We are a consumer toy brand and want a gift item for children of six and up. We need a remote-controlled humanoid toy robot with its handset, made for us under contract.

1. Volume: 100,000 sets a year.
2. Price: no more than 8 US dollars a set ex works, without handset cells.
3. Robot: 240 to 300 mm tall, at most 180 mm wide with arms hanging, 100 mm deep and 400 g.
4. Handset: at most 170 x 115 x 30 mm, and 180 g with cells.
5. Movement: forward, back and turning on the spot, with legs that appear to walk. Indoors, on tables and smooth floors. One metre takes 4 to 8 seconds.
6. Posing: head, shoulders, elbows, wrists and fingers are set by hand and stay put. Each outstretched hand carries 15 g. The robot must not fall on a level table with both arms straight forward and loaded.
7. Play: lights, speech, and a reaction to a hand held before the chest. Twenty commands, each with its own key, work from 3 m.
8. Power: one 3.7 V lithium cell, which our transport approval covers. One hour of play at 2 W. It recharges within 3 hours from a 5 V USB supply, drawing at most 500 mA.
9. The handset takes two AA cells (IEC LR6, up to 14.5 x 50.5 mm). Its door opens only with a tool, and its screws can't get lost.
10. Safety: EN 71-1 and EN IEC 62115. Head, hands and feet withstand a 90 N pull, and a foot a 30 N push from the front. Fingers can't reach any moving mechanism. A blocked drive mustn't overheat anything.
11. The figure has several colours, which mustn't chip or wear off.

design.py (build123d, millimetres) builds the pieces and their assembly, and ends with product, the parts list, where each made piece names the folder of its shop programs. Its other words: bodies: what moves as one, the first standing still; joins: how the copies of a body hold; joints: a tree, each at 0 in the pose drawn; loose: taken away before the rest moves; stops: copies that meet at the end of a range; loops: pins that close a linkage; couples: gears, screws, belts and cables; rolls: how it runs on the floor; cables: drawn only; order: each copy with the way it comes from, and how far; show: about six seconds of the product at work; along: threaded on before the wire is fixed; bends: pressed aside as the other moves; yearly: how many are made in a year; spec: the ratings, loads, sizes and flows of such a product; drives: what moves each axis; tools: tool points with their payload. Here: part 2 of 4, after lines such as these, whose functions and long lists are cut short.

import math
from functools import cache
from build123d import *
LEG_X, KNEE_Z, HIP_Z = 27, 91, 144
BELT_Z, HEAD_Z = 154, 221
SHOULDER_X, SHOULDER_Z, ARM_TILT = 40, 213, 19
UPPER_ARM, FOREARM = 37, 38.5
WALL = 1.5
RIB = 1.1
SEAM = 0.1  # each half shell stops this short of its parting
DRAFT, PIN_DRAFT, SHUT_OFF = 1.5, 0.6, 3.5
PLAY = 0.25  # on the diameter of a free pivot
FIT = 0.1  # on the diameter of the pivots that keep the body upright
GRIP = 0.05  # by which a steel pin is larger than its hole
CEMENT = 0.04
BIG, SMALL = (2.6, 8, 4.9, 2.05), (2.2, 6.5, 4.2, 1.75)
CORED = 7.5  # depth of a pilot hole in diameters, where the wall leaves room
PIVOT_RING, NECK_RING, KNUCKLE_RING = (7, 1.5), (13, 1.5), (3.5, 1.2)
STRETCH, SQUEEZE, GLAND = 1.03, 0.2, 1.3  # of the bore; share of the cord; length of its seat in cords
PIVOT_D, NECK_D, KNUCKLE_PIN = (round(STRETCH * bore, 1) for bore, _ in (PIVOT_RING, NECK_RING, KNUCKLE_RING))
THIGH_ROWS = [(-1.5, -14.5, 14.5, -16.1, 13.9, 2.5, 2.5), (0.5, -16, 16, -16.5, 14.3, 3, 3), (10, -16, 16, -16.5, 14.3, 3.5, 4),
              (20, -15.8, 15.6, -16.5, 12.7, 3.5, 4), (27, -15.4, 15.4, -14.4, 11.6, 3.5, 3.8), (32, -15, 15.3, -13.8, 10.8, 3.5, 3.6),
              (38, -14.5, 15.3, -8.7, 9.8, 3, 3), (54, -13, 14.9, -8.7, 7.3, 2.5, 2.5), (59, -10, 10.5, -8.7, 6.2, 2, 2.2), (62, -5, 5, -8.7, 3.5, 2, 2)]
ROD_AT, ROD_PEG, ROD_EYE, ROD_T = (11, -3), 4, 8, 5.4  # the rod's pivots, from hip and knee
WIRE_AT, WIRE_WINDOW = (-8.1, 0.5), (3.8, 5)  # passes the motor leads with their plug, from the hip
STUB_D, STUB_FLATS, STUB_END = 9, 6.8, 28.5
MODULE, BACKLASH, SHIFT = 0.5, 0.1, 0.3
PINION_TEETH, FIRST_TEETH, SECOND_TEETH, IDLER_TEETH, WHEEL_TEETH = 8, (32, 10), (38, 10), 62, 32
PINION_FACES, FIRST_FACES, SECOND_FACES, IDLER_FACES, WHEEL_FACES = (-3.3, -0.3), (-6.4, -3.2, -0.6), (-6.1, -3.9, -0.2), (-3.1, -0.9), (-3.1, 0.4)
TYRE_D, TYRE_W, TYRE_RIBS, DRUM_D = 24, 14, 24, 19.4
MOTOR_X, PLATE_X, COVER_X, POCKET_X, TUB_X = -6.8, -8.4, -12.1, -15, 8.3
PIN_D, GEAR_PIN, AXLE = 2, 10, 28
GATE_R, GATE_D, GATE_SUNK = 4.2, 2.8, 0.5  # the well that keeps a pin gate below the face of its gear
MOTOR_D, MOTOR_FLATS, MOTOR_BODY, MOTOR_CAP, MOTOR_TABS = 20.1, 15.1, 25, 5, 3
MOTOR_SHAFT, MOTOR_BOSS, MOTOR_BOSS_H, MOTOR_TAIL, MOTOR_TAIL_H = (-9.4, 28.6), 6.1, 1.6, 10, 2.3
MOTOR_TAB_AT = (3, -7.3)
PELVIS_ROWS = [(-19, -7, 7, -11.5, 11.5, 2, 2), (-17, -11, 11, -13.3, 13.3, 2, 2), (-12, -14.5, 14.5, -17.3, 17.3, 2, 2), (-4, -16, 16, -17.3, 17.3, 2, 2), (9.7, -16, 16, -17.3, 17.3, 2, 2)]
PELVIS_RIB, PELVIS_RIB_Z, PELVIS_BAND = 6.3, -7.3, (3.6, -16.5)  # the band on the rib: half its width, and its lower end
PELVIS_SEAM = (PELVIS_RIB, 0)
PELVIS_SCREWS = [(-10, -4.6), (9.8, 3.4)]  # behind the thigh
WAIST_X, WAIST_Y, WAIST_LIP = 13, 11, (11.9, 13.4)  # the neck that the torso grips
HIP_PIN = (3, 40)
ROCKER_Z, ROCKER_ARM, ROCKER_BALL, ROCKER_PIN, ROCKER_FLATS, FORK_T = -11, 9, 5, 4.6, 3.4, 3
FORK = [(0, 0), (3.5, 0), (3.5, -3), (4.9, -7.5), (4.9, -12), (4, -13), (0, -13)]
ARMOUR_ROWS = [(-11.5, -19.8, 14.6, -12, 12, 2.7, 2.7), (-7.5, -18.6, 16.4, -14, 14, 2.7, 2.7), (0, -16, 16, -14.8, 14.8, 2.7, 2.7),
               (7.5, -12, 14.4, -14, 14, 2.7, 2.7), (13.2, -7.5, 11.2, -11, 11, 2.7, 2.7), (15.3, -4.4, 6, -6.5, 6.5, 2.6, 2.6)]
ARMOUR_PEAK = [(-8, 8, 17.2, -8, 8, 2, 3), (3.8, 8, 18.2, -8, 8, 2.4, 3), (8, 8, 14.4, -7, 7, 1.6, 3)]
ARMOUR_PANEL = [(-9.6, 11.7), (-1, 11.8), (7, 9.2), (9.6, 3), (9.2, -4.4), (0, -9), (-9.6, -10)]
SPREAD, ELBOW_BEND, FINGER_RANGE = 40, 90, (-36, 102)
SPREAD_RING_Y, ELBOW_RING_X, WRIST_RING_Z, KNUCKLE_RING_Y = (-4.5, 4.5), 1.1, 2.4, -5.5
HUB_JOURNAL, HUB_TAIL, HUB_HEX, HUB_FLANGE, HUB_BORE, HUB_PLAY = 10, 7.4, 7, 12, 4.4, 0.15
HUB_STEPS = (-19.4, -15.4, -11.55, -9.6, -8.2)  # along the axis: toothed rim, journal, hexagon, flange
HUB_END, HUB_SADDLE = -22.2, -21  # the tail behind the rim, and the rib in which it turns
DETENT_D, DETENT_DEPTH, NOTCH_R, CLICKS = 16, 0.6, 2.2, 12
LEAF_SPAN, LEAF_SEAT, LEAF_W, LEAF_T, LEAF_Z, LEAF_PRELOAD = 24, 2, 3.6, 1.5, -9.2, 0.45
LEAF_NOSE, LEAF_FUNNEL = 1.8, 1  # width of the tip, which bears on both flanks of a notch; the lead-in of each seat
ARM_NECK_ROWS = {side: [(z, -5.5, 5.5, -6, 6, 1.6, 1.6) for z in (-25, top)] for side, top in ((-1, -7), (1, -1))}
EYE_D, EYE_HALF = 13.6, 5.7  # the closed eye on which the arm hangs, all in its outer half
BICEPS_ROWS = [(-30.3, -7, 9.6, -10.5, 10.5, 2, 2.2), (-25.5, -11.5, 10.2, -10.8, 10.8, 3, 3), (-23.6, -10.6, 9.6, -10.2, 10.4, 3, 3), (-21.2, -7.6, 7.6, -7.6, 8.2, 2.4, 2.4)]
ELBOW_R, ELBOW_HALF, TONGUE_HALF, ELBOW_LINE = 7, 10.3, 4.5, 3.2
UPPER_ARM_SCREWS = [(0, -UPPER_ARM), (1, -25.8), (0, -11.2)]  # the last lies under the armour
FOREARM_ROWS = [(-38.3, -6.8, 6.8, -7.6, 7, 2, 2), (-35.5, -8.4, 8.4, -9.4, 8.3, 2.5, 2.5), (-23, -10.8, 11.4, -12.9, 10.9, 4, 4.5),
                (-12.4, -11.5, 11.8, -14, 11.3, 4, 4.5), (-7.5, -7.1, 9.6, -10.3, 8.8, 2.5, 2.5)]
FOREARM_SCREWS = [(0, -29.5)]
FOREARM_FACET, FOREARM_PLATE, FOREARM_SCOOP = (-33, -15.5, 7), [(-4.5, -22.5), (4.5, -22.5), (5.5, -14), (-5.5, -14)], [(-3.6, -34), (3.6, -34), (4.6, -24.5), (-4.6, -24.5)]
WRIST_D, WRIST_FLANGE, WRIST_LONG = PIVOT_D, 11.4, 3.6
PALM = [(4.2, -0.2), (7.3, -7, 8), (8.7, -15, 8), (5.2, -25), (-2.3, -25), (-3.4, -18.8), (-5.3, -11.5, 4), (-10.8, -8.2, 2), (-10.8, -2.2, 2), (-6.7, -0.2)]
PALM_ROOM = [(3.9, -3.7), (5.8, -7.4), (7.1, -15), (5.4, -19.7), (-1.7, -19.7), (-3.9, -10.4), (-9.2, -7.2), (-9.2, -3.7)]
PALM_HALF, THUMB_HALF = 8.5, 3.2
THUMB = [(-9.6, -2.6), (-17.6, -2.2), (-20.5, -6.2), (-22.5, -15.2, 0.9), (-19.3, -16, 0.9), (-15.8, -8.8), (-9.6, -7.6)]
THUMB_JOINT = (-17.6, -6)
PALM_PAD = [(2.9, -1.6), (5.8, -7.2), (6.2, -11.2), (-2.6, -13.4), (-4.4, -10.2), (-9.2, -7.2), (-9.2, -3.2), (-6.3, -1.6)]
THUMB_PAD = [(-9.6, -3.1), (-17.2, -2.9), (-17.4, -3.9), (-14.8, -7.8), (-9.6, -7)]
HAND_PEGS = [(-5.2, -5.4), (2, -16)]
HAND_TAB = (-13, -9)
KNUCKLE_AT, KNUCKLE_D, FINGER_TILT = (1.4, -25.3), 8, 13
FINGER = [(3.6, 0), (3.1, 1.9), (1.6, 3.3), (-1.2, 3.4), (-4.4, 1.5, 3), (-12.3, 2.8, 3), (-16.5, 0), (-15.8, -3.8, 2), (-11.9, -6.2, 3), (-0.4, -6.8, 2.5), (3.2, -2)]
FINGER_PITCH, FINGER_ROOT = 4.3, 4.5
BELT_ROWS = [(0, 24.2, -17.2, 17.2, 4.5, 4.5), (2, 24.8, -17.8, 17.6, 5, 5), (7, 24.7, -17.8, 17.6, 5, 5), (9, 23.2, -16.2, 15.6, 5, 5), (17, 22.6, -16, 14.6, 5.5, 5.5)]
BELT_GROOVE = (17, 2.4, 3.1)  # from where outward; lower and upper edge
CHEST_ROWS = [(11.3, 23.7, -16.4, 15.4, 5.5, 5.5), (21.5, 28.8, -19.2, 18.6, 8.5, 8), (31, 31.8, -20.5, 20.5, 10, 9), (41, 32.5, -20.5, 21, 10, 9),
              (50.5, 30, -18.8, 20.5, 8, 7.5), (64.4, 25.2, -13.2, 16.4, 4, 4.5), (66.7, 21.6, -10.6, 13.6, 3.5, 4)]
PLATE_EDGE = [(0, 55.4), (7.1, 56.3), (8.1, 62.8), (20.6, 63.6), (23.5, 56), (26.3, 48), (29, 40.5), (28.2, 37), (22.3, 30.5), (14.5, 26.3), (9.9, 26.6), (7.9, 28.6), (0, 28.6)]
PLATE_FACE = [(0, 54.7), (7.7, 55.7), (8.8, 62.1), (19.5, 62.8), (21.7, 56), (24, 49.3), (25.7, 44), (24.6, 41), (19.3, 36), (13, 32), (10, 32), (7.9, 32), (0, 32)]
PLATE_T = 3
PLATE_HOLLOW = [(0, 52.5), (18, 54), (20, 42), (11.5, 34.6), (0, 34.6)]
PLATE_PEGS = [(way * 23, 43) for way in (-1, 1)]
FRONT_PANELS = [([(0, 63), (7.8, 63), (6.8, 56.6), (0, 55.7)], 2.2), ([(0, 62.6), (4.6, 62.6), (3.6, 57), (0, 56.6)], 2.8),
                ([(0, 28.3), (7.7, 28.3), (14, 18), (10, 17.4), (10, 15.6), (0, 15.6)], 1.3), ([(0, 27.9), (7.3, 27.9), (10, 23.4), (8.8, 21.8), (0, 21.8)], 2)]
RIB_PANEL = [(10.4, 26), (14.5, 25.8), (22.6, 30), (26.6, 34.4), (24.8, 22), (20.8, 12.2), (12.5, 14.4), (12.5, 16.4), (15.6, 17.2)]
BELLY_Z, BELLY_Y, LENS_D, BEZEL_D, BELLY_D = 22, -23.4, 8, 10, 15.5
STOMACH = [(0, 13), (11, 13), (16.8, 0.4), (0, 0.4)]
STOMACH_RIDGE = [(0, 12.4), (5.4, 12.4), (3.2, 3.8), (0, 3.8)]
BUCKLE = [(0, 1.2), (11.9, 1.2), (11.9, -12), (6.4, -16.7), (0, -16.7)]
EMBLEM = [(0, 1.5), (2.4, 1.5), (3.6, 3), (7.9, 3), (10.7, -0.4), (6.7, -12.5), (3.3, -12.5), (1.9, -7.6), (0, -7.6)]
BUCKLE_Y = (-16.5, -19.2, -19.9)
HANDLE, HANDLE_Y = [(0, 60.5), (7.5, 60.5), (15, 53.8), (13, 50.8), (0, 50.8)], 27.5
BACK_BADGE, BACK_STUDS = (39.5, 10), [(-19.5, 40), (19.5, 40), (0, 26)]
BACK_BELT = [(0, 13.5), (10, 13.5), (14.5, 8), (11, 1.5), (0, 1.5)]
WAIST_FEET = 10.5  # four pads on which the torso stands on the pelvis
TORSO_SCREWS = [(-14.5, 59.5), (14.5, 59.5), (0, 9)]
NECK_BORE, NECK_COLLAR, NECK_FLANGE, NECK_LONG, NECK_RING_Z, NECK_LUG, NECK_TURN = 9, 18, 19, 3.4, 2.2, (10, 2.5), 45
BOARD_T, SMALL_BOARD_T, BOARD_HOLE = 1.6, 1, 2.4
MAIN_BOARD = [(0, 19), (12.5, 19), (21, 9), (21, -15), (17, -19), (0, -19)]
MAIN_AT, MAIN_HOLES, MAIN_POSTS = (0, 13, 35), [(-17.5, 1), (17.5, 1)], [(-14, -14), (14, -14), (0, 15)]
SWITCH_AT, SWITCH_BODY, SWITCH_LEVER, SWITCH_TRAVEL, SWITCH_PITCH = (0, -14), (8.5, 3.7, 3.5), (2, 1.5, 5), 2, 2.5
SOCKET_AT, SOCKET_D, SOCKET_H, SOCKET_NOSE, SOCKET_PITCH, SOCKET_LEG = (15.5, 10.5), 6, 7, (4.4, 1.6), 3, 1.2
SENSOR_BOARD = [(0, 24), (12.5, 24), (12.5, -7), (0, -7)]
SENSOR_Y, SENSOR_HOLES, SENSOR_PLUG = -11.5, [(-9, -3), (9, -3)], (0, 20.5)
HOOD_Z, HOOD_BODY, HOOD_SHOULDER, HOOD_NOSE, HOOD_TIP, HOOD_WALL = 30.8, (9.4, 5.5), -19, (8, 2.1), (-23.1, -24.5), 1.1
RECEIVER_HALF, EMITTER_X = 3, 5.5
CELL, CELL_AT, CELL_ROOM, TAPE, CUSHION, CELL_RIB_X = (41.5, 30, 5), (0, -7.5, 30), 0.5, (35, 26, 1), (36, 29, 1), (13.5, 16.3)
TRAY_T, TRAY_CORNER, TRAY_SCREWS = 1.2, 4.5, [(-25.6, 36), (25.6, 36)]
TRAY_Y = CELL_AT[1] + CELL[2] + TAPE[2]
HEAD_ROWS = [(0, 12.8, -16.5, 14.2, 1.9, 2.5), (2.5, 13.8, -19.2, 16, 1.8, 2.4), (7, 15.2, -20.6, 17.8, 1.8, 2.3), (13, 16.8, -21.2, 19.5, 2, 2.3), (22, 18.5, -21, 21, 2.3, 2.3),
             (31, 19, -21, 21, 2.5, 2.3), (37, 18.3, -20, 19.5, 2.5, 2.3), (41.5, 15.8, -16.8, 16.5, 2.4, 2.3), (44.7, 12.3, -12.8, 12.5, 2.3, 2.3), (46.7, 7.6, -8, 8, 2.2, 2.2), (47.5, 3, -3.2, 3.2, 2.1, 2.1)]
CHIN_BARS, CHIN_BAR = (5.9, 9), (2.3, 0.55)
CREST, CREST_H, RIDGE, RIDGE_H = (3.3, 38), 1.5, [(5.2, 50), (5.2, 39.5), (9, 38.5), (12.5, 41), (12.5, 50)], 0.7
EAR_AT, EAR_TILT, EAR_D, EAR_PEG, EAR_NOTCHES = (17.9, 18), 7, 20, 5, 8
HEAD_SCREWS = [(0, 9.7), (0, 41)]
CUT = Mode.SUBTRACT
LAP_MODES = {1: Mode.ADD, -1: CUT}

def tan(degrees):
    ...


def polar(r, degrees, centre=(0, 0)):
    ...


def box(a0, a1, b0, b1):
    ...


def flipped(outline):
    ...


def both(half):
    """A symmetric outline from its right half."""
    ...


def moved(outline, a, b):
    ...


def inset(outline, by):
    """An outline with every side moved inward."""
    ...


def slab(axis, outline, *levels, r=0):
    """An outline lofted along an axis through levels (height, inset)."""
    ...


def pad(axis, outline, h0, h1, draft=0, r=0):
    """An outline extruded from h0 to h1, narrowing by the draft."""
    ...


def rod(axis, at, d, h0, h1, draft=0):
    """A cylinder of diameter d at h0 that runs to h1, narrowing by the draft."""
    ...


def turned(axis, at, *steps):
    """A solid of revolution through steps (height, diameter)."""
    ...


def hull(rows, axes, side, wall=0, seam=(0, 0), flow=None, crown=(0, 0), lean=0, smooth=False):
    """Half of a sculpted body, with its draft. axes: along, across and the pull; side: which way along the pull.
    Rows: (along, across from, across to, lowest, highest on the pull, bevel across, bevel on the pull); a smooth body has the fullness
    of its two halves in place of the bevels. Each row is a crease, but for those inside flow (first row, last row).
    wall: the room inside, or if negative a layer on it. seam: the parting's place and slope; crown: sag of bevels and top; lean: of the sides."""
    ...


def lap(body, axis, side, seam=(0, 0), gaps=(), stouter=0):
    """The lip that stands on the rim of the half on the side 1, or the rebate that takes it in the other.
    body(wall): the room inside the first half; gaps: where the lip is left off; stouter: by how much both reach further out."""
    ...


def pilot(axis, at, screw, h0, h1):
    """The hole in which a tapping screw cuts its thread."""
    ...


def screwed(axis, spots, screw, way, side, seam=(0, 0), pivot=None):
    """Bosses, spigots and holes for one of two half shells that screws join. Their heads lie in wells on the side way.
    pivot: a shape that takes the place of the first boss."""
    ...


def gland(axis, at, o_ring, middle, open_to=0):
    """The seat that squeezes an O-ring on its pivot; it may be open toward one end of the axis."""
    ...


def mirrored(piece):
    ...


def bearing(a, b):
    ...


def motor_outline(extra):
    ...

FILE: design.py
def teeth(count, shift, z0, z1):
    """An involute spur gear with a tooth on +x; 20 degrees of pressure."""
    pitch = MODULE * count / 2
    base, root, tip = pitch * math.cos(math.radians(20)), pitch - MODULE * (1.25 - shift), pitch + MODULE * (shift + (0.85 if count < 12 else 1))
    involute = lambda r: math.degrees(math.tan(a := math.acos(min(base / r, 1))) - a)
    half = lambda r: math.degrees((MODULE * (math.pi / 2 + 2 * shift * tan(20)) - BACKLASH / 2) / (2 * pitch)) + involute(pitch) - involute(r)
    radii = root, (root + tip) / 2, tip
    edges = []
    for k in range(count):
        angle = 360 * k / count
        up, down = ([(*polar(r, angle + way * half(r)), z0) for r in radii] for way in (-1, 1))
        edges += [Edge.make_three_point_arc(*up), Edge.make_line(up[2], down[2]), Edge.make_three_point_arc(*down[::-1]),
                  Edge.make_line(down[0], (*polar(root, angle + 360 / count - half(root)), z0))]
    return Solid.extrude(Face(Wire(edges)), (0, 0, z1 - z0))


def make_pinion():
    """Pressed on the motor's shaft. Like all the gears it is drawn down from the gearbox's plate."""
    with BuildPart() as pinion:
        add(teeth(PINION_TEETH, SHIFT, *PINION_FACES))
        Hole((PIN_D - 0.06) / 2)
    return pinion.part


def gate_well(face, inward):
    return rod("z", (GATE_R, 0), GATE_D, face, face + inward * GATE_SUNK, 20)


def gear(*rims, end, gate):
    with BuildPart() as wheel:
        add([teeth(*rim) for rim in rims] + [rod("z", (0, 0), PIN_D + 2, -0.2, end)])
        add(gate_well(*gate), mode=CUT)
        Hole((PIN_D + 0.15) / 2)
    return wheel.part


def make_first_gear():
    return gear((FIRST_TEETH[0], -SHIFT, *FIRST_FACES[1:]), (FIRST_TEETH[1], SHIFT, *FIRST_FACES[:2]), end=-1, gate=(FIRST_FACES[-1], -1))


def make_second_gear():
    return gear((SECOND_TEETH[0], -SHIFT, *SECOND_FACES[:2]), (SECOND_TEETH[1], SHIFT, *SECOND_FACES[1:]), end=FIRST_FACES[0], gate=(SECOND_FACES[0], 1))


def make_idler_gear():
    return gear((IDLER_TEETH, -SHIFT, *IDLER_FACES), end=-3.5, gate=(IDLER_FACES[1], -1))


def tyre_keys(extra):
    return [pad("z", box(DRUM_D / 2 - 1, DRUM_D / 2 + 0.6 + extra, -0.8 - extra, 0.8 + extra), WHEEL_FACES[1], TYRE_W + 2 + 2 * extra, PIN_DRAFT).rotate(Axis.Z, a) for a in (0, 120, 240)]


def make_wheel():
    """Gear and hollow drum in one, with three keys for the tyre. The drum's end closes the gear's guard."""
    end = TUB_X - PLATE_X - 0.3
    with BuildPart() as wheel:
        add([teeth(WHEEL_TEETH, SHIFT, *WHEEL_FACES), rod("z", (0, 0), DRUM_D - 0.45, WHEEL_FACES[1], TYRE_W + 2, 0.6), *tyre_keys(0)])
        add([rod("z", (0, 0), DRUM_D - 7.4, -1.2, end, -0.6), rod("z", (0, 0), DRUM_D - 3.4, WHEEL_FACES[1] + WALL, end, -0.6), gate_well(WHEEL_FACES[0], 1)], mode=CUT)
        add(turned("z", (0, 0), (-3.5, PIN_D + 2.6), (-2, PIN_D + 2.6), (-2, PIN_D + 3.2), (end, PIN_D + 2.7)))
        Hole((PIN_D + 0.15) / 2)
        add([rod("z", (0, 0), PIN_D + 0.55, z, z + way * 8, -PIN_DRAFT) for z, way in ((3, -1), (10.5, 1))], mode=CUT)  # the bore bears in the middle
    return wheel.part


def make_tyre():
    """Ribbed, and stretched over the drum."""
    with BuildPart() as tyre:
        with BuildSketch(Plane.XY.offset(2)):
            Circle(TYRE_D / 2)
            with PolarLocations(TYRE_D / 2, TYRE_RIBS, 180 / TYRE_RIBS):
                Circle(0.5, mode=CUT)
        extrude(amount=TYRE_W)
        add([rod("z", (0, 0), DRUM_D - 0.9, -1, TYRE_W + 3, 0.6), *tyre_keys(0.05)], mode=CUT)
    return tyre.part


def make_motor():
    with BuildPart() as motor:
        extrude(motor_outline(0), MOTOR_BODY - MOTOR_CAP)
        fillet(motor.faces().sort_by(Axis.X)[0].edges(), 0.9)
        extrude(motor_outline(-0.5).moved(Pos(MOTOR_BODY - MOTOR_CAP, 0, 0)), MOTOR_CAP)  # end cap
        add([rod("x", (0, 0), MOTOR_BOSS, -MOTOR_BOSS_H, 1), rod("x", (0, 0), MOTOR_TAIL, MOTOR_BODY - 1, MOTOR_BODY + MOTOR_TAIL_H)])  # bearings
        with Locations(*[(MOTOR_BODY + MOTOR_TABS / 2, way * MOTOR_TAB_AT[0], MOTOR_TAB_AT[1]) for way in (-1, 1)]):
            Box(MOTOR_TABS, 2, 0.4)  # terminals
        add(rod("x", (0, 0), PIN_D + 0.04, *MOTOR_SHAFT), mode=CUT)
    return motor.part


def make_motor_shaft():
    with BuildPart() as shaft:
        add(turned("x", (0, 0), (MOTOR_SHAFT[0], PIN_D - 0.4), (MOTOR_SHAFT[0] + 0.2, PIN_D), (MOTOR_SHAFT[1], PIN_D)))
    return shaft.part


# Pelvis

def pelvis_skin(side, wall):
    return hull(PELVIS_ROWS, "zyx", side, wall, PELVIS_SEAM, flow=(1, 3))


@cache
def pelvis_half(side):
    """The right half is still without the band on its rib."""
    face, rim = side * PELVIS_ROWS[-1][4], PELVIS_RIB + side * SEAM
    bosses, spigots, holes = screwed("x", PELVIS_SCREWS, SMALL, 1, side, PELVIS_SEAM)
    bosses.append(rod("x", (0, 0), STUB_D + 2.4, side * (ROCKER_ARM + FORK_T / 2 + 0.15), side * 20, -0.6))
    bosses.append(rod("x", ROD_AT, ROD_PEG + 2 * WALL, face - side * 6, side * 20, -PIN_DRAFT))
    if side < 0:  # a web from the rod pin's boss to the rear screw's, and the shelf for the rocker's pivot
        bosses.append(pad("x", box(PELVIS_SCREWS[1][0] - 1.6, PELVIS_SCREWS[1][0] + 2.2, ROD_AT[1], PELVIS_SCREWS[1][1] - 1), face - side * 6, -20, -PIN_DRAFT))
        half, end = ROCKER_FLATS / 2 + 0.03, -ROCKER_PIN / 2 - 0.2
        bosses.append(pad("x", box(-7, 7, ROCKER_Z - 4.9, ROCKER_Z - 3.1), 4, -20, -0.5))
        holes.append(pad("z", [(end, -half, 0.6), (5, -half - 0.08), (5, half + 0.08), (end, half, 0.6)], ROCKER_Z - 5.4, ROCKER_Z - 2.6))
    else:  # web from the front screw's boss to the wall
        bosses.append(pad("x", moved(box(-8, 0, -2.6, 2.6), *PELVIS_SCREWS[0]), rim - 1, 20, -PIN_DRAFT))
    neck = [(WAIST_Y, 5), (WAIST_Y, WAIST_LIP[0]), (WAIST_Y + 2, WAIST_LIP[0]), (WAIST_Y + 2, WAIST_LIP[1])]
    with BuildPart() as room:
        add(pelvis_skin(side, WALL))
        add(pad("x", box(WALL - WAIST_Y, WAIST_Y - WALL, 5, 16), rim - side, side * (WAIST_X - WALL), 0.6))
        add(bosses, mode=CUT)
    with BuildPart() as pelvis:
        add(pelvis_skin(side, 0))
        add(pad("x", both(neck), rim, side * WAIST_X, 0.6))
        if side < 0:  # the rib that runs round the crotch
            add((pelvis_skin(side, -0.9) - pelvis_skin(side, 0.4)) & pad("x", box(-25, 25, -25, PELVIS_RIB_Z), rim + 1, -PELVIS_RIB, 0.6))
        under_rib = pad("x", box(-20, 20, -25, PELVIS_RIB_Z - 1.2 - 0.2 * side), 0, 12)
        add(lap(lambda wall: pelvis_skin(1, wall), "x", side, PELVIS_SEAM, stouter=0.35)[0] & under_rib, mode=LAP_MODES[side])
        add(room.part, mode=CUT)
        if spigots:
            add(spigots)
        holes.append(rod("x", ROD_AT, ROD_PEG - GRIP, face - side * 7, side * 20))
        holes.append(pad("x", box(WIRE_AT[0] - 1, WIRE_AT[0] + 1.8, WIRE_AT[1] - 1, 16), side * (WAIST_X - WALL - 0.5), side * 20, PIN_DRAFT))  # the motor leads are laid in from above
        add([rod("x", (0, 0), STUB_D + FIT, side * ROCKER_ARM, side * 20, PIN_DRAFT), *holes], mode=CUT)
    return pelvis.part


def make_left_pelvis():
    return pelvis_half(1)


def make_right_pelvis():
    half, low = PELVIS_BAND
    with BuildPart() as pelvis:
        add(pelvis_half(-1))
        add((pelvis_skin(-1, -1.3) - pelvis_skin(-1, -0.4)) & pad("y", box(-half, half, low, PELVIS_RIB_Z - 0.6), -6, -20, 1))
    return pelvis.part


def stub_key(x0, x1, extra):
    """The stub's end with its two flats."""
    half = (STUB_FLATS + extra) / 2
    return rod("x", (0, 0), STUB_D - 0.3 + extra, x0, x1, PIN_DRAFT) & pad("x", box(-half, half, -STUB_D, STUB_D), x0 - 1, x1 + 1, PIN_DRAFT)


def make_hip_stub():
    """Turns in the pelvis."""
    inner, shoulder = ROCKER_ARM - FORK_T / 2, LEG_X + THIGH_ROWS[-1][3] - 0.2
    with BuildPart() as stub:
        with BuildSketch(Plane.YZ.offset(inner)):
            Circle(STUB_D / 2 + 1.5)
            Polygon(*both(FORK)[::-1], align=None)
            with Locations((0, ROCKER_Z - 2)):
                SlotOverall(ROCKER_BALL + 4.6, ROCKER_BALL + FIT, rotation=90, mode=CUT)
        extrude(amount=FORK_T)
        add([rod("x", (0, 0), STUB_D, ROCKER_ARM, shoulder, PIN_DRAFT), stub_key(shoulder - 1, STUB_END, 0)])
        chamfer(stub.faces().sort_by(Axis.X)[-1].edges(), 0.4)
        add([rod("x", (0, 0), HIP_PIN[0] + 0.05, HIP_PIN[1] / 2 + 0.3, 0, -PIN_DRAFT), pilot("x", (0, 0), BIG, STUB_END + 1, STUB_END + WALL - BIG[1] - 0.7)], mode=CUT)
    return stub.part


def make_pivot_sleeve():
    """Hangs on the hip pin between the stubs, and carries the rocker."""
    end = ROCKER_ARM - FORK_T / 2 - 0.15
    with BuildPart() as sleeve:
        add(turned("x", (0, 0), (-end, HIP_PIN[0] + 2.8), (0, HIP_PIN[0] + 3.2), (end, HIP_PIN[0] + 2.8)))
        add(turned("z", (0, 0), (-1, ROCKER_PIN + 0.9), (ROCKER_Z + 3.1, ROCKER_PIN + 0.9), (ROCKER_Z + 3.1, ROCKER_PIN), (ROCKER_Z - 5.2, ROCKER_PIN), (ROCKER_Z - 5.5, ROCKER_PIN - 0.6)))
        add([rod("x", (0, 0), HIP_PIN[0] + 0.1, -10, 10)] + [pad("x", box(way * ROCKER_FLATS / 2, way * 5, ROCKER_Z - 7, ROCKER_Z - 2.85), -5, 5) for way in (-1, 1)], mode=CUT)
    return sleeve.part


def make_rocker():
    """Sends one leg back as the other goes forward."""
    with BuildPart() as rocker:
        add(turned("z", (0, 0), (-2.9, ROCKER_PIN + 3.8), (0, ROCKER_PIN + 4), (2.9, ROCKER_PIN + 3.8)))
        add(turned("x", (0, 0), (-ROCKER_ARM, 3.6), (0, 5.6), (ROCKER_ARM, 3.6)))
        with GridLocations(2 * ROCKER_ARM, 0, 2, 1):
            Sphere(ROCKER_BALL / 2)
        Hole((ROCKER_PIN + FIT) / 2)
    return rocker.part


# Arms

def on_torso(b, up):
    """A place in the left arm's frame, as x and z of the torso."""
    return polar(math.hypot(b, up), ARM_TILT + bearing((0, 0), (b, up)), (SHOULDER_X, SHOULDER_Z - BELT_Z))


def hexagon(flats):
    return [polar(flats / math.sqrt(3), 30 + 60 * k) for k in range(6)]


def pivot_boss(axis, at, side):
    """A screw boss on which an eye turns, with a lead-in for the O-ring."""
    return turned(axis, at, (-0.3 * side, PIVOT_D - 1.2), (0.55 * side, PIVOT_D), (25 * side, PIVOT_D + 0.55))


def armour_half(side):
    skin = lambda wall: hull(ARMOUR_ROWS, "xzy", side, wall, flow=(0, 5), smooth=True)
    half, cheek = ARM_NECK_ROWS[1][0][4] + 0.05, ARM_NECK_ROWS[1][0][2] + 0.25
    bosses, spigots, holes = screwed("y", [(0, 0)], SMALL, 1, side, pivot=pivot_boss("y", (0, 0), side))
    # Four ribs keep the arm's eye and its rings in place; two more nip the hub's flange
    bosses += [pad("y", box(PIVOT_D / 2 - 0.4, 5.4, -RIB / 2, RIB / 2), side * (EYE_HALF + 0.15), side * 20, -PIN_DRAFT).rotate(Axis.Y, turn) for turn in range(0, 360, 90)]
    bosses += [pad("y", box(-11, HUB_STEPS[3] - 0.05, z - RIB / 2, z + RIB / 2), -side * 0.8, side * 20, -0.5) for z in (-5.2, 5.2)]
    slot = [(-half, 0), (-half, -25), polar(25, SPREAD - 90, polar(half, SPREAD)), polar(half, SPREAD)]  # its two ends stop the arm
    holes += [pad("y", slot, -side * 0.5, side * cheek, 0.6) - rod("y", (0, 0), PIVOT_D + 4.4, -side, side * 9), pad("x", hexagon(HUB_HEX + 0.05), -13, -9)]
    with BuildPart() as room:
        add(skin(WALL))
        add(bosses, mode=CUT)
    with BuildPart() as armour:
        add([skin(0), hull(ARMOUR_PEAK, "xzy", side), skin(-0.7) & pad("y", ARMOUR_PANEL, side * 8.5, side * 20, 2, r=1.5)])
        add(lap(lambda wall: hull(ARMOUR_ROWS, "xzy", 1, wall, flow=(0, 5), smooth=True), "y", side, gaps=[pad("y", box(-13, -9, -7, 7), -2, 2), pad("y", inset(slot, -0.5), -2, 2)]), mode=LAP_MODES[side])
        add(room.part, mode=CUT)
        add(holes, mode=CUT)
        if spigots:
            add(spigots[0] - holes[0])
    return armour.part


@cache
def make_left_armour_front():
    return armour_half(-1)


@cache
def make_left_armour_back():
    return armour_half(1)


def make_right_armour_front():
    return mirrored(make_left_armour_front())


def make_right_armour_back():
    return mirrored(make_left_armour_back())


def make_shoulder_hub():
    """Turns in two bearings of the torso, with a toothed rim for the detent between them."""
    rim, journal, neck, flange, end = HUB_STEPS
    with BuildPart() as hub:
        with BuildSketch(Plane.YZ.offset(rim)):
            Circle(DETENT_D / 2)
            with PolarLocations(DETENT_D / 2 - DETENT_DEPTH + NOTCH_R, CLICKS):
                Circle(NOTCH_R, mode=CUT)
        extrude(amount=journal - rim)
        add([turned("x", (0, 0), (rim, HUB_TAIL), (HUB_END + 0.3, HUB_TAIL), (HUB_END, HUB_TAIL - 0.6)), rod("x", (0, 0), HUB_JOURNAL, journal, neck), pad("x", hexagon(HUB_HEX), neck, flange), turned("x", (0, 0), (flange, HUB_FLANGE - 0.4), (flange + 0.2, HUB_FLANGE), (end - 0.2, HUB_FLANGE), (end, HUB_FLANGE - 0.4))])
        add(rod("x", (0, 0), HUB_BORE + 0.3, HUB_END, end - 1.2, 1), mode=CUT)
    return hub.part


def make_detent_leaf():
    """Drawn straight, with its nose in the hub by the preload. Less the play of hub and seats, it presses with 3 N in a notch and 7 N on a crest, and holds 0.085 N m."""
    half = LEAF_NOSE / 2
    nose = DETENT_DEPTH - NOTCH_R + math.sqrt(NOTCH_R ** 2 - half ** 2) + LEAF_PRELOAD - DETENT_D / 2 - LEAF_Z
    with BuildPart() as leaf:
        with BuildSketch(Plane.YZ):
            Rectangle(LEAF_SPAN + 2 * LEAF_SEAT, LEAF_T)
            Polygon((-half - 1, 0), (half + 1, 0), (half, nose), (-half, nose), align=None)
        extrude(amount=LEAF_W / 2, both=True)
        chamfer([edge for edge in leaf.edges().filter_by(Axis.Z) if abs(edge.center().Y) > LEAF_SPAN / 2], 0.4)
    return leaf.part


def eye_bore(way, end):
    """Half the bore of the upper arm's eye, with the seat of its O-ring."""
    bore, seat, step = PIVOT_D + PLAY + 0.1, PIVOT_D + 2 * PIVOT_RING[1] * (1 - SQUEEZE), SPREAD_RING_Y[1] - GLAND * PIVOT_RING[1] / 2
    return turned("y", (0, 0), (0, bore), (way * step, bore), (way * step, seat), (way * end, seat))


@cache
def upper_arm_half(side):
    """The outer half is still without the bore of its eye."""
    elbow = UPPER_ARM_SCREWS[0]
    bosses, spigots, holes = screwed("x", UPPER_ARM_SCREWS, SMALL, -1, side, pivot=pivot_boss("x", elbow, side))
    holes.append(pad("x", moved(box(-ELBOW_R - 1, 0.45 - ELBOW_R, ELBOW_LINE - 0.3, ELBOW_LINE + 0.3), *elbow), side * TONGUE_HALF, side * 12, -1))  # a line across the front of the cheek
    cheek = lambda wall: moved([(-ELBOW_R, 10 + wall), (-ELBOW_R, -ELBOW_R, ELBOW_R - 0.2 - wall), (ELBOW_R + 2.4, -ELBOW_R, 2.2 - wall), (ELBOW_R + 2.4, 10 + wall)], *elbow)
    with BuildPart() as room:
        add([hull(ARM_NECK_ROWS[side], "zyx", side, WALL), hull(BICEPS_ROWS, "zyx", side, WALL), slab("x", cheek(WALL), (-side, WALL), (side * (ELBOW_HALF - WALL), WALL + 0.3))])
        add(pad("x", box(-8, 8, UPPER_ARM_SCREWS[2][1] + 1, 8), -side * 2, side * 8, -1), mode=CUT)  # solid from the eye to the screw
        add(pad("x", moved(box(-12, 0, ELBOW_R - 1, ELBOW_R + 2.8), *elbow), -side * 2, side * 12, -PIN_DRAFT), mode=CUT)  # a stout floor, which stops the forearm
        add(pad("x", moved(box(-10, ELBOW_R + 0.1, -10, ELBOW_R + 0.4), *elbow), -side * 0.8, side * (TONGUE_HALF + 0.2), 0.6))  # fork for the forearm
        add(bosses, mode=CUT)
    with BuildPart() as arm:
        add([hull(ARM_NECK_ROWS[side], "zyx", side), hull(BICEPS_ROWS, "zyx", side), slab("x", cheek(0), (side * SEAM, 0), (side * (ELBOW_HALF - 0.6), 0.2), (side * ELBOW_HALF, 0.8))])
        add(room.part, mode=CUT)
        add([*spigots, turned("x", elbow, (side * (ELBOW_HALF - 0.5), 10.6), (side * (ELBOW_HALF + 0.5), 9.4))])
        if side > 0:
            add(rod("y", (0, 0), EYE_D, -8, 8) & slab("x", box(-EYE_HALF, EYE_HALF, -8, 8), (-8, 0.1), (SEAM, 0), (8, 0.1)))
        add(holes, mode=CUT)
    return arm.part


def make_left_upper_arm_inner():
    return upper_arm_half(-1)


def make_left_upper_arm_outer():
    with BuildPart() as arm:
        add(upper_arm_half(1))
        add([eye_bore(way, EYE_HALF + 1) for way in (-1, 1)], mode=CUT)
    return arm.part


def make_right_upper_arm_inner():
    return mirrored(make_left_upper_arm_inner())


def make_right_upper_arm_outer():
    return mirrored(make_left_upper_arm_outer())


def forearm_half(side):
    bosses, spigots, holes = screwed("x", FOREARM_SCREWS, SMALL, -1, side)
    bosses += [rod("x", (0, 0), PIVOT_D + 4.6, -side * 2, side * 8, -1), pad("x", box(-12, 12, -FOREARM - 1, WRIST_LONG - 0.35 - FOREARM), -side * 2, side * 15, -PIN_DRAFT)]
    bosses.append(pad("x", box(-WALL, WALL, -FOREARM, FOREARM_SCREWS[0][1]), side * (WRIST_FLANGE / 2 + 0.6), side * 15, -PIN_DRAFT))  # gusset from the wrist's floor to the screw boss
    holes += [rod("x", (0, 0), PIVOT_D + PLAY + 0.2, side * 6, -side, PIN_DRAFT), rod("z", (0, 0), WRIST_D + PLAY, -FOREARM - 1, -FOREARM + 2), gland("z", (0, 0), PIVOT_RING, WRIST_RING_Z - FOREARM, 1)]
    holes += [gland("x", (0, 0), PIVOT_RING, ELBOW_RING_X, -1)] if side > 0 else []
    tongue = [(-ELBOW_R, -12), (-ELBOW_R, ELBOW_R, ELBOW_R - 0.3), (ELBOW_R, ELBOW_R, ELBOW_R - 0.3), (ELBOW_R, -12)]
    skin = lambda wall, half=side: hull(FOREARM_ROWS, "zyx", half, wall, flow=(1, 3), crown=(0.03, 0.03))
    with BuildPart() as room:
        add([skin(WALL), pad("x", box(1.5 * WALL - ELBOW_R, ELBOW_R - 1.5 * WALL, -12, -4), -side, side * (TONGUE_HALF - 1.5 * WALL), 1)])
        add(bosses, mode=CUT)
    with BuildPart() as forearm:
        add([skin(0), pad("x", tongue, side * SEAM, side * TONGUE_HALF, 1)])
        if side < 0:  # a raised facet in front, and on the inner side a plate and a scoop round the screw
            low, high, wide = FOREARM_FACET
            add([skin(-0.6) & pad("x", box(-20, -3, low, high), 1, -wide, 6), skin(-0.6) & pad("x", FOREARM_PLATE, -8, -20, 2, r=1)])
            add(pad("x", FOREARM_SCOOP, -7, -20, -2, r=1.5) - skin(0.5), mode=CUT)
        add(lap(lambda wall: skin(wall, 1), "x", side, gaps=[pad("x", box(-15, 15, z0, z1), -2, 2) for z0, z1 in ((-FOREARM - 1, WRIST_LONG - FOREARM), (-10, 0))]), mode=LAP_MODES[side])
        add(room.part, mode=CUT)
        if spigots:
            add(spigots)
        add(holes, mode=CUT)
    return forearm.part


@cache
def make_left_forearm_inner():
    return forearm_half(-1)


@cache
def make_left_forearm_outer():
    return forearm_half(1)


def make_right_forearm_inner():
    return mirrored(make_left_forearm_inner())


def make_right_forearm_outer():
    return mirrored(make_left_forearm_outer())

def hand_half(side):
    """Both hands take the same two halves, turned round."""
    rim = side * CEMENT / 2
    with BuildPart() as room:
        add(pad("y", PALM_ROOM, -side, side * (PALM_HALF - WALL - 0.3), 2))
        add([rod("y", at, 4, -side * 2, side * 10, -0.6) for at in HAND_PEGS], mode=CUT)
    with BuildPart() as hand:
        add([slab("y", PALM, (rim, 0), (side * (PALM_HALF - 1.2), 0.2), (side * PALM_HALF, 1.3)), slab("y", THUMB, (rim, 0), (side * (THUMB_HALF - 0.5), 0.1), (side * THUMB_HALF, 0.5)),
             turned("y", KNUCKLE_AT, (side * 3, KNUCKLE_D + 0.3), (side * (PALM_HALF + 0.2), KNUCKLE_D), (side * (PALM_HALF + 0.2), 5), (side * (PALM_HALF + 0.9), 3)),
             turned("y", THUMB_JOINT, (side * 2, 3.6), (side * (THUMB_HALF + 0.5), 3))])
        add([slab("y", outline, (side * (face - 0.5), 0), (side * (face + high), 0.4), r=0.4) for outline, face, high in ((PALM_PAD, PALM_HALF, 0.4), (THUMB_PAD, THUMB_HALF, 0.9))])
        add(turned("z", (0, 0), (-1, WRIST_D), (WRIST_LONG, WRIST_D), (WRIST_LONG + 0.1, WRIST_FLANGE), (WRIST_LONG + 1.2, WRIST_FLANGE), (WRIST_LONG + 1.4, WRIST_FLANGE - 0.6), (WRIST_LONG + 1.6, 2))
            & pad("z", box(-9, 9, rim, side * 9), -2, 6))
        add([room.part, pad("y", box(-8, 10, -32, KNUCKLE_AT[1] + 4.1), -side, side * (FINGER_ROOT + 0.2), 0.6), rod("y", KNUCKLE_AT, KNUCKLE_PIN + PLAY, 0, side * (PALM_HALF - 0.8)),
             pad("y", box(5, 10, *HAND_TAB), -side, side * 2.05)], mode=CUT)
        if side < 0:
            add(gland("y", KNUCKLE_AT, KNUCKLE_RING, KNUCKLE_RING_Y, 1), mode=CUT)
        for at in HAND_PEGS:
            if side < 0:
                add(turned("y", at, (-1, 2), (2.7, 2), (3, 1.4)))
            else:
                add(rod("y", at, 2.05, -1, 5), mode=CUT)
    return hand.part


def make_hand_peg_half():
    return hand_half(-1)


def make_hand_socket_half():
    return hand_half(1)


def make_hand_plate():
    with BuildPart() as plate:
        add(pad("y", inset(PALM, -1.4), -7, 7) & pad("x", both([(4.5, -1), (6.4, -4), (6.4, -19), (4.5, -22.5)]), 3, 11, 1, r=1))
        add(pad("y", inset(PALM, -CEMENT), -8, 8), mode=CUT)
        add(pad("x", box(-2, 2, HAND_TAB[0] + 0.1, HAND_TAB[1] - 0.1), 8.7, 6.2))
    return plate.part


def make_fingers():
    half = 2 * FINGER_PITCH - 0.5
    with BuildPart() as fingers:
        add(pad("y", FINGER, -half - 1, half + 1))
        add(slab("z", [(5, -FINGER_ROOT), (-5, -FINGER_ROOT), (-5, -half), (-18, -half), (-18, half), (-5, half), (-5, FINGER_ROOT), (5, FINGER_ROOT)], (-8, 0.2), (0, 0), (4, 0.1)), mode=Mode.INTERSECT)
        for k in (-1, 0, 1):  # grooves between the fingers, from both sides
            groove = box(-20, -1.5 if k else 6, k * FINGER_PITCH - 0.5, k * FINGER_PITCH + 0.5)
            add([pad("z", groove if not k else box(-20, -6.5, groove[0][1], groove[2][1]), way * 0.7, way * 9, -1) for way in (-1, 1)], mode=CUT)
        add(turned("y", (0, 0), (1 - PALM_HALF, KNUCKLE_PIN - 0.6), (1.3 - PALM_HALF, KNUCKLE_PIN), (PALM_HALF - 1.3, KNUCKLE_PIN), (PALM_HALF - 1, KNUCKLE_PIN - 0.6)))
    return fingers.part


# Torso

def torso_rows(rows):
    return [(z, -half, half, *rest) for z, half, *rest in rows]


@cache
def chest(side, wall=0):
    return hull(torso_rows(CHEST_ROWS), "zxy", side, wall, flow=(0, 5), crown=(0.08, 0.04), lean=0.4)


@cache
def belt(side, wall=0):
    return hull(torso_rows(BELT_ROWS), "zxy", side, wall, crown=(0.08, 0))


def chest_panel(outline, side, high):
    return chest(side, -high) & pad("y", outline, side * 11, side * 30, 0.6)


def leaf_seat(way, margin):
    b = (HUB_STEPS[0] + HUB_STEPS[1]) / 2
    corners = [on_torso(*p) for p in box(b - LEAF_W / 2 - margin, b + LEAF_W / 2 + margin, LEAF_Z - LEAF_T / 2 - margin, LEAF_Z + LEAF_T / 2 + margin)]
    return [(way * x, z) for x, z in corners]


def torso_half(side, outside, bosses, holes):
    top = HEAD_Z - BELT_Z
    flange = top + NECK_LONG
    shoulders = [Rot(0, 0, turn) * Pos(SHOULDER_X, 0, SHOULDER_Z - BELT_Z) * Rot(0, -ARM_TILT, 0) for turn in (0, 180)]
    towers, spigots, wells = screwed("y", TORSO_SCREWS, BIG, 1, side)
    at_hubs = lambda *sides: [[(way * x, z) for x, z in (on_torso(*p) for p in box(*sides))] for way in (-1, 1)]
    # Each hub's journal turns in a pad of the wall, between its rim and the armour, and its tail in a rib
    collars = [pad("y", outline, -side, side * 25, -0.5) for outline in at_hubs(HUB_STEPS[1] + 0.2, -10, -6.6, 6.6) + at_hubs(HUB_SADDLE - RIB / 2, HUB_SADDLE + RIB / 2, -7.8, 8.5)]
    thrust = [pad("y", outline, side * SEAM, side * 6.6, PIN_DRAFT) for outline in at_hubs(-13.2, ARMOUR_ROWS[0][0] - 0.15, -6.4, 6.4)]
    mouth, seat = side * (LEAF_SPAN / 2 - 2), side * LEAF_SPAN / 2
    seats_ = [pad("y", leaf_seat(way, LEAF_FUNNEL + 0.9), mouth, side * 25, -0.6) for way in (-1, 1)]
    pockets = [slab("y", leaf_seat(way, 0.08), (mouth - side * 0.1, -LEAF_FUNNEL), (seat, 0), (seat + side * (LEAF_SEAT + 0.2), 0)) for way in (-1, 1)]
    pelvis_top = lambda x: PELVIS_ROWS[-1][0] + HIP_Z - BELT_Z - (abs(x - PELVIS_RIB) - 1) * tan(DRAFT)
    feet = [pad("y", box(x - 1, x + 1, pelvis_top(x) + 0.05, 1), side * (WAIST_Y + 0.05), 14 if side > 0 else BUCKLE_Y[0] - 0.2, side * PIN_DRAFT) for x in (-WAIST_FEET, WAIST_FEET)]
    neck = turned("z", (0, 0), (top - 1, NECK_COLLAR), (top - 0.2, NECK_COLLAR), (top - 0.1, NECK_D),
                  (flange, NECK_D), (flange + 0.1, NECK_FLANGE), (flange + 1.9, NECK_FLANGE), (flange + 2.2, NECK_BORE - 1))
    yoke = pad("y", box(-NECK_COLLAR / 2, NECK_COLLAR / 2, top - 2 * WALL, top), -side, side * 25, -PIN_DRAFT)  # spreads a pull on the head
    with BuildPart() as room:
        add([chest(side, WALL), belt(side, WALL)])
        add([*towers, *collars, *seats_, yoke, *bosses], mode=CUT)
    with BuildPart() as torso:
        add([chest(side), belt(side), neck & pad("z", box(-20, 20, side * SEAM, side * 20), 0, 80)])
        for feature in [*outside, feet, thrust]:
            add(feature)
        gaps = [pad("y", outline, -2, 2) for outline in (box(-11, 11, top - 5, 80), box(-WAIST_X - 2, WAIST_X + 2, -2, 4), *at_hubs(-17, -9, -7.5, 7.5))]
        add(lap(lambda wall: chest(1, wall) + belt(1, wall), "y", side, gaps=gaps), mode=LAP_MODES[side])
        add(room.part, mode=CUT)
        if spigots:
            add(spigots)
        add([rod("x", (0, 0), d + HUB_PLAY, b0, b1).moved(place) for place in shoulders for d, b0, b1 in ((HUB_JOURNAL, -17, -9), (HUB_TAIL, HUB_END - 0.3, HUB_STEPS[0]))] + pockets
            + [rod("z", (0, 0), NECK_BORE, top - 4, flange + 3), pad("y", box(-WAIST_X - 0.85, WAIST_X + 0.85, -2, 3.3), -side, side * (WAIST_Y + 0.05), SHUT_OFF)] + wells + holes, mode=CUT)
    return torso.part


def hood_way(extra=0.1, draft=0):
    wide, high = (half + extra for half in HOOD_NOSE)
    return pad("y", box(-wide, wide, HOOD_Z - high, HOOD_Z + high), -19, -28, -draft, r=0.3)


def make_torso_front():
    belly, (back, face, crest) = (0, BELLY_Z), BUCKLE_Y
    outside = [chest_panel(both(outline), -1, high) for outline, high in FRONT_PANELS] + [[chest_panel(outline, -1, 0.7) for outline in (RIB_PANEL, flipped(RIB_PANEL))]]
    outside += [turned("y", belly, (-17, BELLY_D + 0.3), (BELLY_Y + 1.4, BELLY_D)) & pad("y", box(-9, 9, 0, BELLY_Z + 2), -16, -25, 1), turned("y", belly, (-19, BEZEL_D + 0.8), (BELLY_Y + 0.4, BEZEL_D + 0.6), (BELLY_Y, BEZEL_D)),
                pad("y", box(-BUCKLE[1][0] - 0.1, BUCKLE[1][0] + 0.1, 0, 1.3), -WAIST_Y + 1, back - 0.3, -0.6),
                slab("y", both(STOMACH), (-16, 0), (-17.9, 0.1), (-18.5, 0.7)), pad("y", both(STOMACH_RIDGE), -18, -19.1, 10),
                slab("y", both(BUCKLE), (back, 0), (face + 0.6, 0.1), (face, 0.7)), pad("y", both(EMBLEM), -18.2, crest, 5)]
    x, y, z = CELL_AT
    bosses = [rod("y", (a, BELLY_Z + b), 2 * SMALL[0] + 0.4, SENSOR_Y - SMALL_BOARD_T, -30, -0.6) for a, b in SENSOR_HOLES]
    bosses += [rod("y", at, 2 * SMALL[0] + 0.4, TRAY_Y, -30, -0.6) for at in TRAY_SCREWS]
    for way in (-1, 1):  # ribs that keep the cell and its cushion in their tray, and one for the shoulder of the sensor's hood
        bosses += [pad("y", box(way * a - RIB / 2, way * a + RIB / 2, z - CELL[1] / 2 - 1.5, z + CELL[1] / 2 + 1.5), y - CUSHION[2] - 0.1, -30, -0.6) for a in CELL_RIB_X]
        bosses.append(pad("y", box(way * (HOOD_NOSE[0] + 0.3), way * (HOOD_NOSE[0] + 0.3 + RIB), HOOD_Z - 4, HOOD_Z + 4), HOOD_SHOULDER - 0.1, -30, -0.6))
    holes = [pilot("y", (a, BELLY_Z + b), SMALL, SENSOR_Y, SENSOR_Y - SMALL[1] - 0.8) for a, b in SENSOR_HOLES] + [rod("y", PLATE_PEGS[0], 2.5, -14, -25), pad("y", moved(box(-1.7, 1.7, -1.25, 1.25), *PLATE_PEGS[1]), -14, -25, r=1.2)]
    holes += [turned("y", belly, (-15, LENS_D + 3.5), (BELLY_Y + 2.2, LENS_D + 3.2), (BELLY_Y + 2.2, LENS_D + 0.1), (-26, LENS_D + 0.1)), hood_way()]
    holes += [pilot("y", at, SMALL, TRAY_Y + 1, TRAY_Y - CORED * SMALL[3] + 0.5) for at in TRAY_SCREWS]
    holes += [pad("y", box(way * BELT_GROOVE[0], way * 28, *BELT_GROOVE[1:]), -2, -20, -PIN_DRAFT) - belt(-1, 0.4) for way in (-1, 1)]
    return torso_half(-1, outside, bosses, holes)


def make_torso_back():
    x, y, z = MAIN_AT
    flange, (badge_z, badge_r), (reach, lug) = HEAD_Z - BELT_Z + NECK_LONG, BACK_BADGE, NECK_LUG
    socket = SOCKET_AT[0], z + SOCKET_AT[1]
    chevron = [(0, badge_z - 1.5), (5, badge_z + 4), (6.5, badge_z + 2), (0, badge_z - 5)]
    outside = [chest_panel([polar(badge_r, 22.5 + 45 * k, (0, badge_z)) for k in range(8)], 1, 0.7), chest_panel(both(chevron), 1, 1.3),
               [chest_panel([polar(2, 45 * k, at) for k in range(8)], 1, 0.8) for at in BACK_STUDS],
               slab("y", both(BACK_BELT), (15, 0), (17.9, 0.1), (18.5, 0.7)), slab("y", both(HANDLE), (14, 0), (HANDLE_Y - 1, 0.4), (HANDLE_Y, 1), r=0.7),
               pad("z", [(-lug - 0.1, 6), (-lug, reach + lug, lug - 0.05), (lug, reach + lug, lug - 0.05), (lug + 0.1, 6)], flange - 1, flange + 3)
               & pad("y", box(-5, 5, flange + 0.5, flange + 1.9), 5, 14, PIN_DRAFT)]  # lug that stops the head
    bosses = [rod("y", (a, z + b), 2 * SMALL[0] + 0.6, y, 30, -0.6) for a, b in MAIN_HOLES] + [rod("y", socket, SOCKET_D + 2.6, y + 3, 30, -0.6)]
    bosses += [rod("y", (a, z + b), 2, y, 30, -1) for a, b in MAIN_POSTS]  # posts behind the board
    lever = SWITCH_LEVER[0] + SWITCH_TRAVEL + 1, SWITCH_LEVER[1] + 1
    holes = [pilot("y", (a, z + b), SMALL, y - 1, y - BOARD_T + SMALL[1] + 0.8) for a, b in MAIN_HOLES] + [slab("y", both(HANDLE), (16, WALL), (HANDLE_Y - WALL - 0.2, WALL + 0.4))]
    holes += [turned("y", socket, (y + 2.9, SOCKET_D + 1), (y + 3.4, SOCKET_D + 0.4), (y + SOCKET_H + 0.2, SOCKET_D + 0.3), (y + SOCKET_H + 0.2, SOCKET_NOSE[0] + 0.4), (25, SOCKET_NOSE[0] + 0.6)),
              pad("y", moved(box(-lever[0] / 2, lever[0] / 2, -lever[1] / 2, lever[1] / 2), SWITCH_AT[0], z + SWITCH_AT[1]), 17, 25, r=0.6)]
    return torso_half(1, outside, bosses, holes)


def make_chest_plate():
    """Notched in its lower edge for the hood of the gesture sensor."""
    def on(outline, high):
        """Points and normals of a layer on the chest."""
        return zip(*(min(chest(-1, -high).find_intersection_points(Axis((x, -40, z), (0, 1, 0))), key=lambda hit: hit[0].Y) for x, z in both(outline)))

    (edge, normals), (face, _) = on(PLATE_EDGE, 1.15), on(PLATE_FACE, PLATE_T)
    beyond = [q + (q - p) * 0.25 for p, q in zip(edge, face)]
    under = [p + Vector(-math.copysign(n.X, p.X) * 1.6, 3, 0) for p, n in zip(edge, normals)]  # leaves no feather edge at the sides
    rings = [[Vector(p.X, -5, p.Z) for p in under], under, edge, beyond, [Vector(p.X, -35, p.Z) for p in beyond]]
    with BuildPart() as plate:
        add(Solid.make_loft([Wire.make_polygon(points) for points in rings], ruled=True))
        add(chest(-1, -PLATE_T), mode=Mode.INTERSECT)
        add(chest(-1, -CEMENT), mode=CUT)
        add(chest(-1, WALL - PLATE_T) & pad("y", both(PLATE_HOLLOW), -10, -30, 1, r=2), mode=CUT)
        add(hood_way(0.2, PIN_DRAFT), mode=CUT)
        add([turned("y", at, (-21, 2.4), (-17.3, 2.4), (-17, 1.8)) for at in PLATE_PEGS])
    return plate.part


def make_sensor_hood():
    """The dark facet under the chest plate. It stands on the sensor board and gives the receiver and each emitter a light-tight way of its own."""
    board, (wide, high), (nose_wide, nose_high) = SENSOR_Y - SMALL_BOARD_T, HOOD_BODY, HOOD_NOSE
    bays = lambda half: [(-RECEIVER_HALF, RECEIVER_HALF), *((way * (RECEIVER_HALF + HOOD_WALL), way * (half - HOOD_WALL)) for way in (-1, 1))]
    with BuildPart() as hood:
        add([pad("y", box(-wide, wide, -high, high), board, HOOD_SHOULDER, PIN_DRAFT), pad("y", box(-nose_wide, nose_wide, -nose_high, nose_high), HOOD_SHOULDER, -26, PIN_DRAFT)])
        add(pad("x", [(HOOD_TIP[0], -nose_high), (HOOD_TIP[1], nose_high), (-30, nose_high), (-30, -nose_high)], -wide, wide), mode=CUT)
        add([pad("y", box(*bay, HOOD_WALL - high, high - HOOD_WALL), board, HOOD_SHOULDER + HOOD_WALL, PIN_DRAFT) for bay in bays(wide)], mode=CUT)
        add([pad("y", inset(box(*bay, HOOD_WALL - nose_high, nose_high - HOOD_WALL), 0.05), HOOD_SHOULDER + 2, -26, PIN_DRAFT) for bay in bays(nose_wide)], mode=CUT)
    return hood.part


def make_belly_lens():
    with BuildPart() as lens:
        with BuildSketch(Plane.XY):
            with BuildLine():
                Polyline((LENS_D / 2, 2.3), (LENS_D / 2, 0), (LENS_D / 2 + 1.4, 0), (LENS_D / 2 + 1.4, -1.1), (LENS_D / 2 - 1.3, -1.1), (LENS_D / 2 - 1.4, 1.4), (0, 1.7), (0, 3.1))
                TangentArc((0, 3.1), (LENS_D / 2, 2.3), tangent=(1, 0))
            make_face()
        revolve(axis=Axis.Y)
    return lens.part


def bare_board(outline, holes, thickness, d=BOARD_HOLE):
    with BuildPart() as board:
        with BuildSketch():
            Polygon(*both(outline)[::-1], align=None)
            with Locations(*holes):
                Circle(d / 2, mode=CUT)
        extrude(amount=thickness)
    return board.part


def make_main_board():
    with BuildPart() as board:
        add(bare_board(MAIN_BOARD, MAIN_HOLES, BOARD_T))
        with Locations(SWITCH_AT), GridLocations(SWITCH_PITCH, 0, 3, 1):
            Hole(0.45)
        with Locations(SOCKET_AT), GridLocations(SOCKET_PITCH, 0, 2, 1):
            Hole(SOCKET_LEG / 2)
    return board.part


def make_sensor_board():
    return bare_board(SENSOR_BOARD, SENSOR_HOLES, SMALL_BOARD_T)


def make_switch():
    long, wide, high = SWITCH_BODY
    with BuildPart() as body:
        add(pad("z", box(-long / 2, long / 2, -wide / 2, wide / 2), 0, high))
        with Locations((0, 0, high)):
            Box(SWITCH_LEVER[0] + SWITCH_TRAVEL + 0.2, SWITCH_LEVER[1] + 0.2, 2, mode=CUT)
        with Locations((0, 0, -1.2)), GridLocations(SWITCH_PITCH, 0, 3, 1):
            Box(0.6, 0.4, 4)
    return body.part


def make_switch_lever():
    with BuildPart() as lever:
        with Locations((-SWITCH_TRAVEL / 2, 0, SWITCH_BODY[2] - 0.95)):
            Box(*SWITCH_LEVER[:2], SWITCH_LEVER[2] + 0.95, align=(Align.CENTER, Align.CENTER, Align.MIN))
    return lever.part


def make_charging_socket():
    """For a barrel plug 2.5 x 0.7. It stands on the main board, which takes the plug's push."""
    nose, tip = SOCKET_NOSE[0], SOCKET_H + SOCKET_NOSE[1]
    with BuildPart() as socket:
        add(turned("z", (0, 0), (0, SOCKET_D), (SOCKET_H, SOCKET_D), (SOCKET_H, nose), (tip, nose)))
        add(rod("z", (0, 0), 2.6, 1, tip), mode=CUT)
        add(rod("z", (0, 0), 0.65, 0, tip - 1))
        with Locations((0, 0, -1.2)), GridLocations(SOCKET_PITCH, 0, 2, 1):
            Box(0.9, 0.3, 3)
    return socket.part


def make_lithium_cell():
    long, wide, thick = CELL
    with BuildPart() as cell:
        with Locations((-2.25, 0, thick / 2)):
            Box(long - 4.5, wide, thick)
        fillet(cell.edges().filter_by(Axis.X), 1.5)
        with Locations((long / 2 - 2.25, 0, thick / 2)):
            Box(4.5, wide - 1.5, 3.6)  # protection board under tape
    return cell.part


def make_foam_tape():
    with BuildPart() as tape:
        Box(*TAPE, align=(Align.CENTER, Align.CENTER, Align.MIN))
    return tape.part


def make_foam_cushion():
    """Shields the pouch from the sensor board's screws, and gives as it swells."""
    with BuildPart() as cushion:
        Box(*CUSHION, align=(Align.CENTER, Align.CENTER, Align.MAX))
    return cushion.part


def make_cell_tray():
    """The cell is taped to its floor, which shields it from the main board."""
    (long, wide), z, rim = (size / 2 + CELL_ROOM for size in CELL[:2]), CELL_AT[2], CELL_AT[1] + 0.3
    a, b, c = long + TRAY_T, wide + TRAY_T, TRAY_CORNER
    floor = moved(both([(0, b), (a - c, b), (a, b - c), (a, c - b), (a - c, -b), (0, -b)]), 0, z)
    walls = [box(way * (long + 0.05), way * (a - 0.05), z + c - b + 1, z + b - c - 1) for way in (-1, 1)] + [box(c + 1 - a, a - c - 1, z + way * (wide + 0.05), z + way * (b - 0.05)) for way in (-1, 1)]
    with BuildPart() as tray:
        add([pad("y", floor, TRAY_Y, TRAY_Y + TRAY_T)] + [pad("y", box(0, x + math.copysign(3, x), level - 3.2, level + 3.2), TRAY_Y, TRAY_Y + TRAY_T, r=2) for x, level in TRAY_SCREWS])
        add([pad("y", wall, TRAY_Y, rim, PIN_DRAFT) for wall in walls])
        add([rod("y", at, SMALL[0] + 2 * PLAY, TRAY_Y - 1, TRAY_Y + 2) for at in TRAY_SCREWS], mode=CUT)
    return tray.part


# Head

EAR = Pos(EAR_AT[0], 0, EAR_AT[1]) * Rot(0, EAR_TILT, 0)


@cache
def helmet(side, wall=0):
    return hull(torso_rows(HEAD_ROWS), "zxy", side, wall, flow=(0, len(HEAD_ROWS) - 1), smooth=True)


def head_half(side, outside, bosses, holes):
    towers, spigots, wells = screwed("y", HEAD_SCREWS, SMALL, 1, side)
    layer = lambda outline, high: helmet(side, -high) & pad("y", outline, -side, side * 30, 1.5)
    with BuildPart() as room:
        add(helmet(side, WALL))
        add([*towers, *bosses, pad("y", box(-20, 20, -1, NECK_LONG - 0.25), -side * 2, side * 25, -PIN_DRAFT)], mode=CUT)
    with BuildPart() as head:
        add(helmet(side))
        add([layer(box(-CREST[0], CREST[0], CREST[1] if side < 0 else 15, 52), CREST_H), layer(RIDGE, RIDGE_H), layer(flipped(RIDGE), RIDGE_H)])
        for feature in outside:
            add(feature)
        gaps = [pad("y", outline, -2, 2) for outline in (box(-25, 25, -1, NECK_LONG), box(-25, 25, EAR_AT[1] - EAR_PEG, EAR_AT[1] + EAR_PEG))]
        add(lap(lambda wall: helmet(1, wall), "y", side, gaps=gaps), mode=LAP_MODES[side])
        add(room.part, mode=CUT)
        if spigots:
            add(spigots)
        add([rod("z", (0, 0), NECK_D + PLAY, -1, 2), gland("z", (0, 0), NECK_RING, NECK_RING_Z, 1), *wells, *holes]
            + [rod("x", (0, 0), EAR_PEG + 0.1, -4, 2).moved(Rot(0, 0, turn) * EAR) for turn in (0, 180)], mode=CUT)
    return head.part


def chin_bars(extra):
    half, high = CHIN_BAR
    return [pad("y", box(-half - extra, half + extra, z - high - extra, z + high + extra), -19, -25, r=0.4) for z in CHIN_BARS]
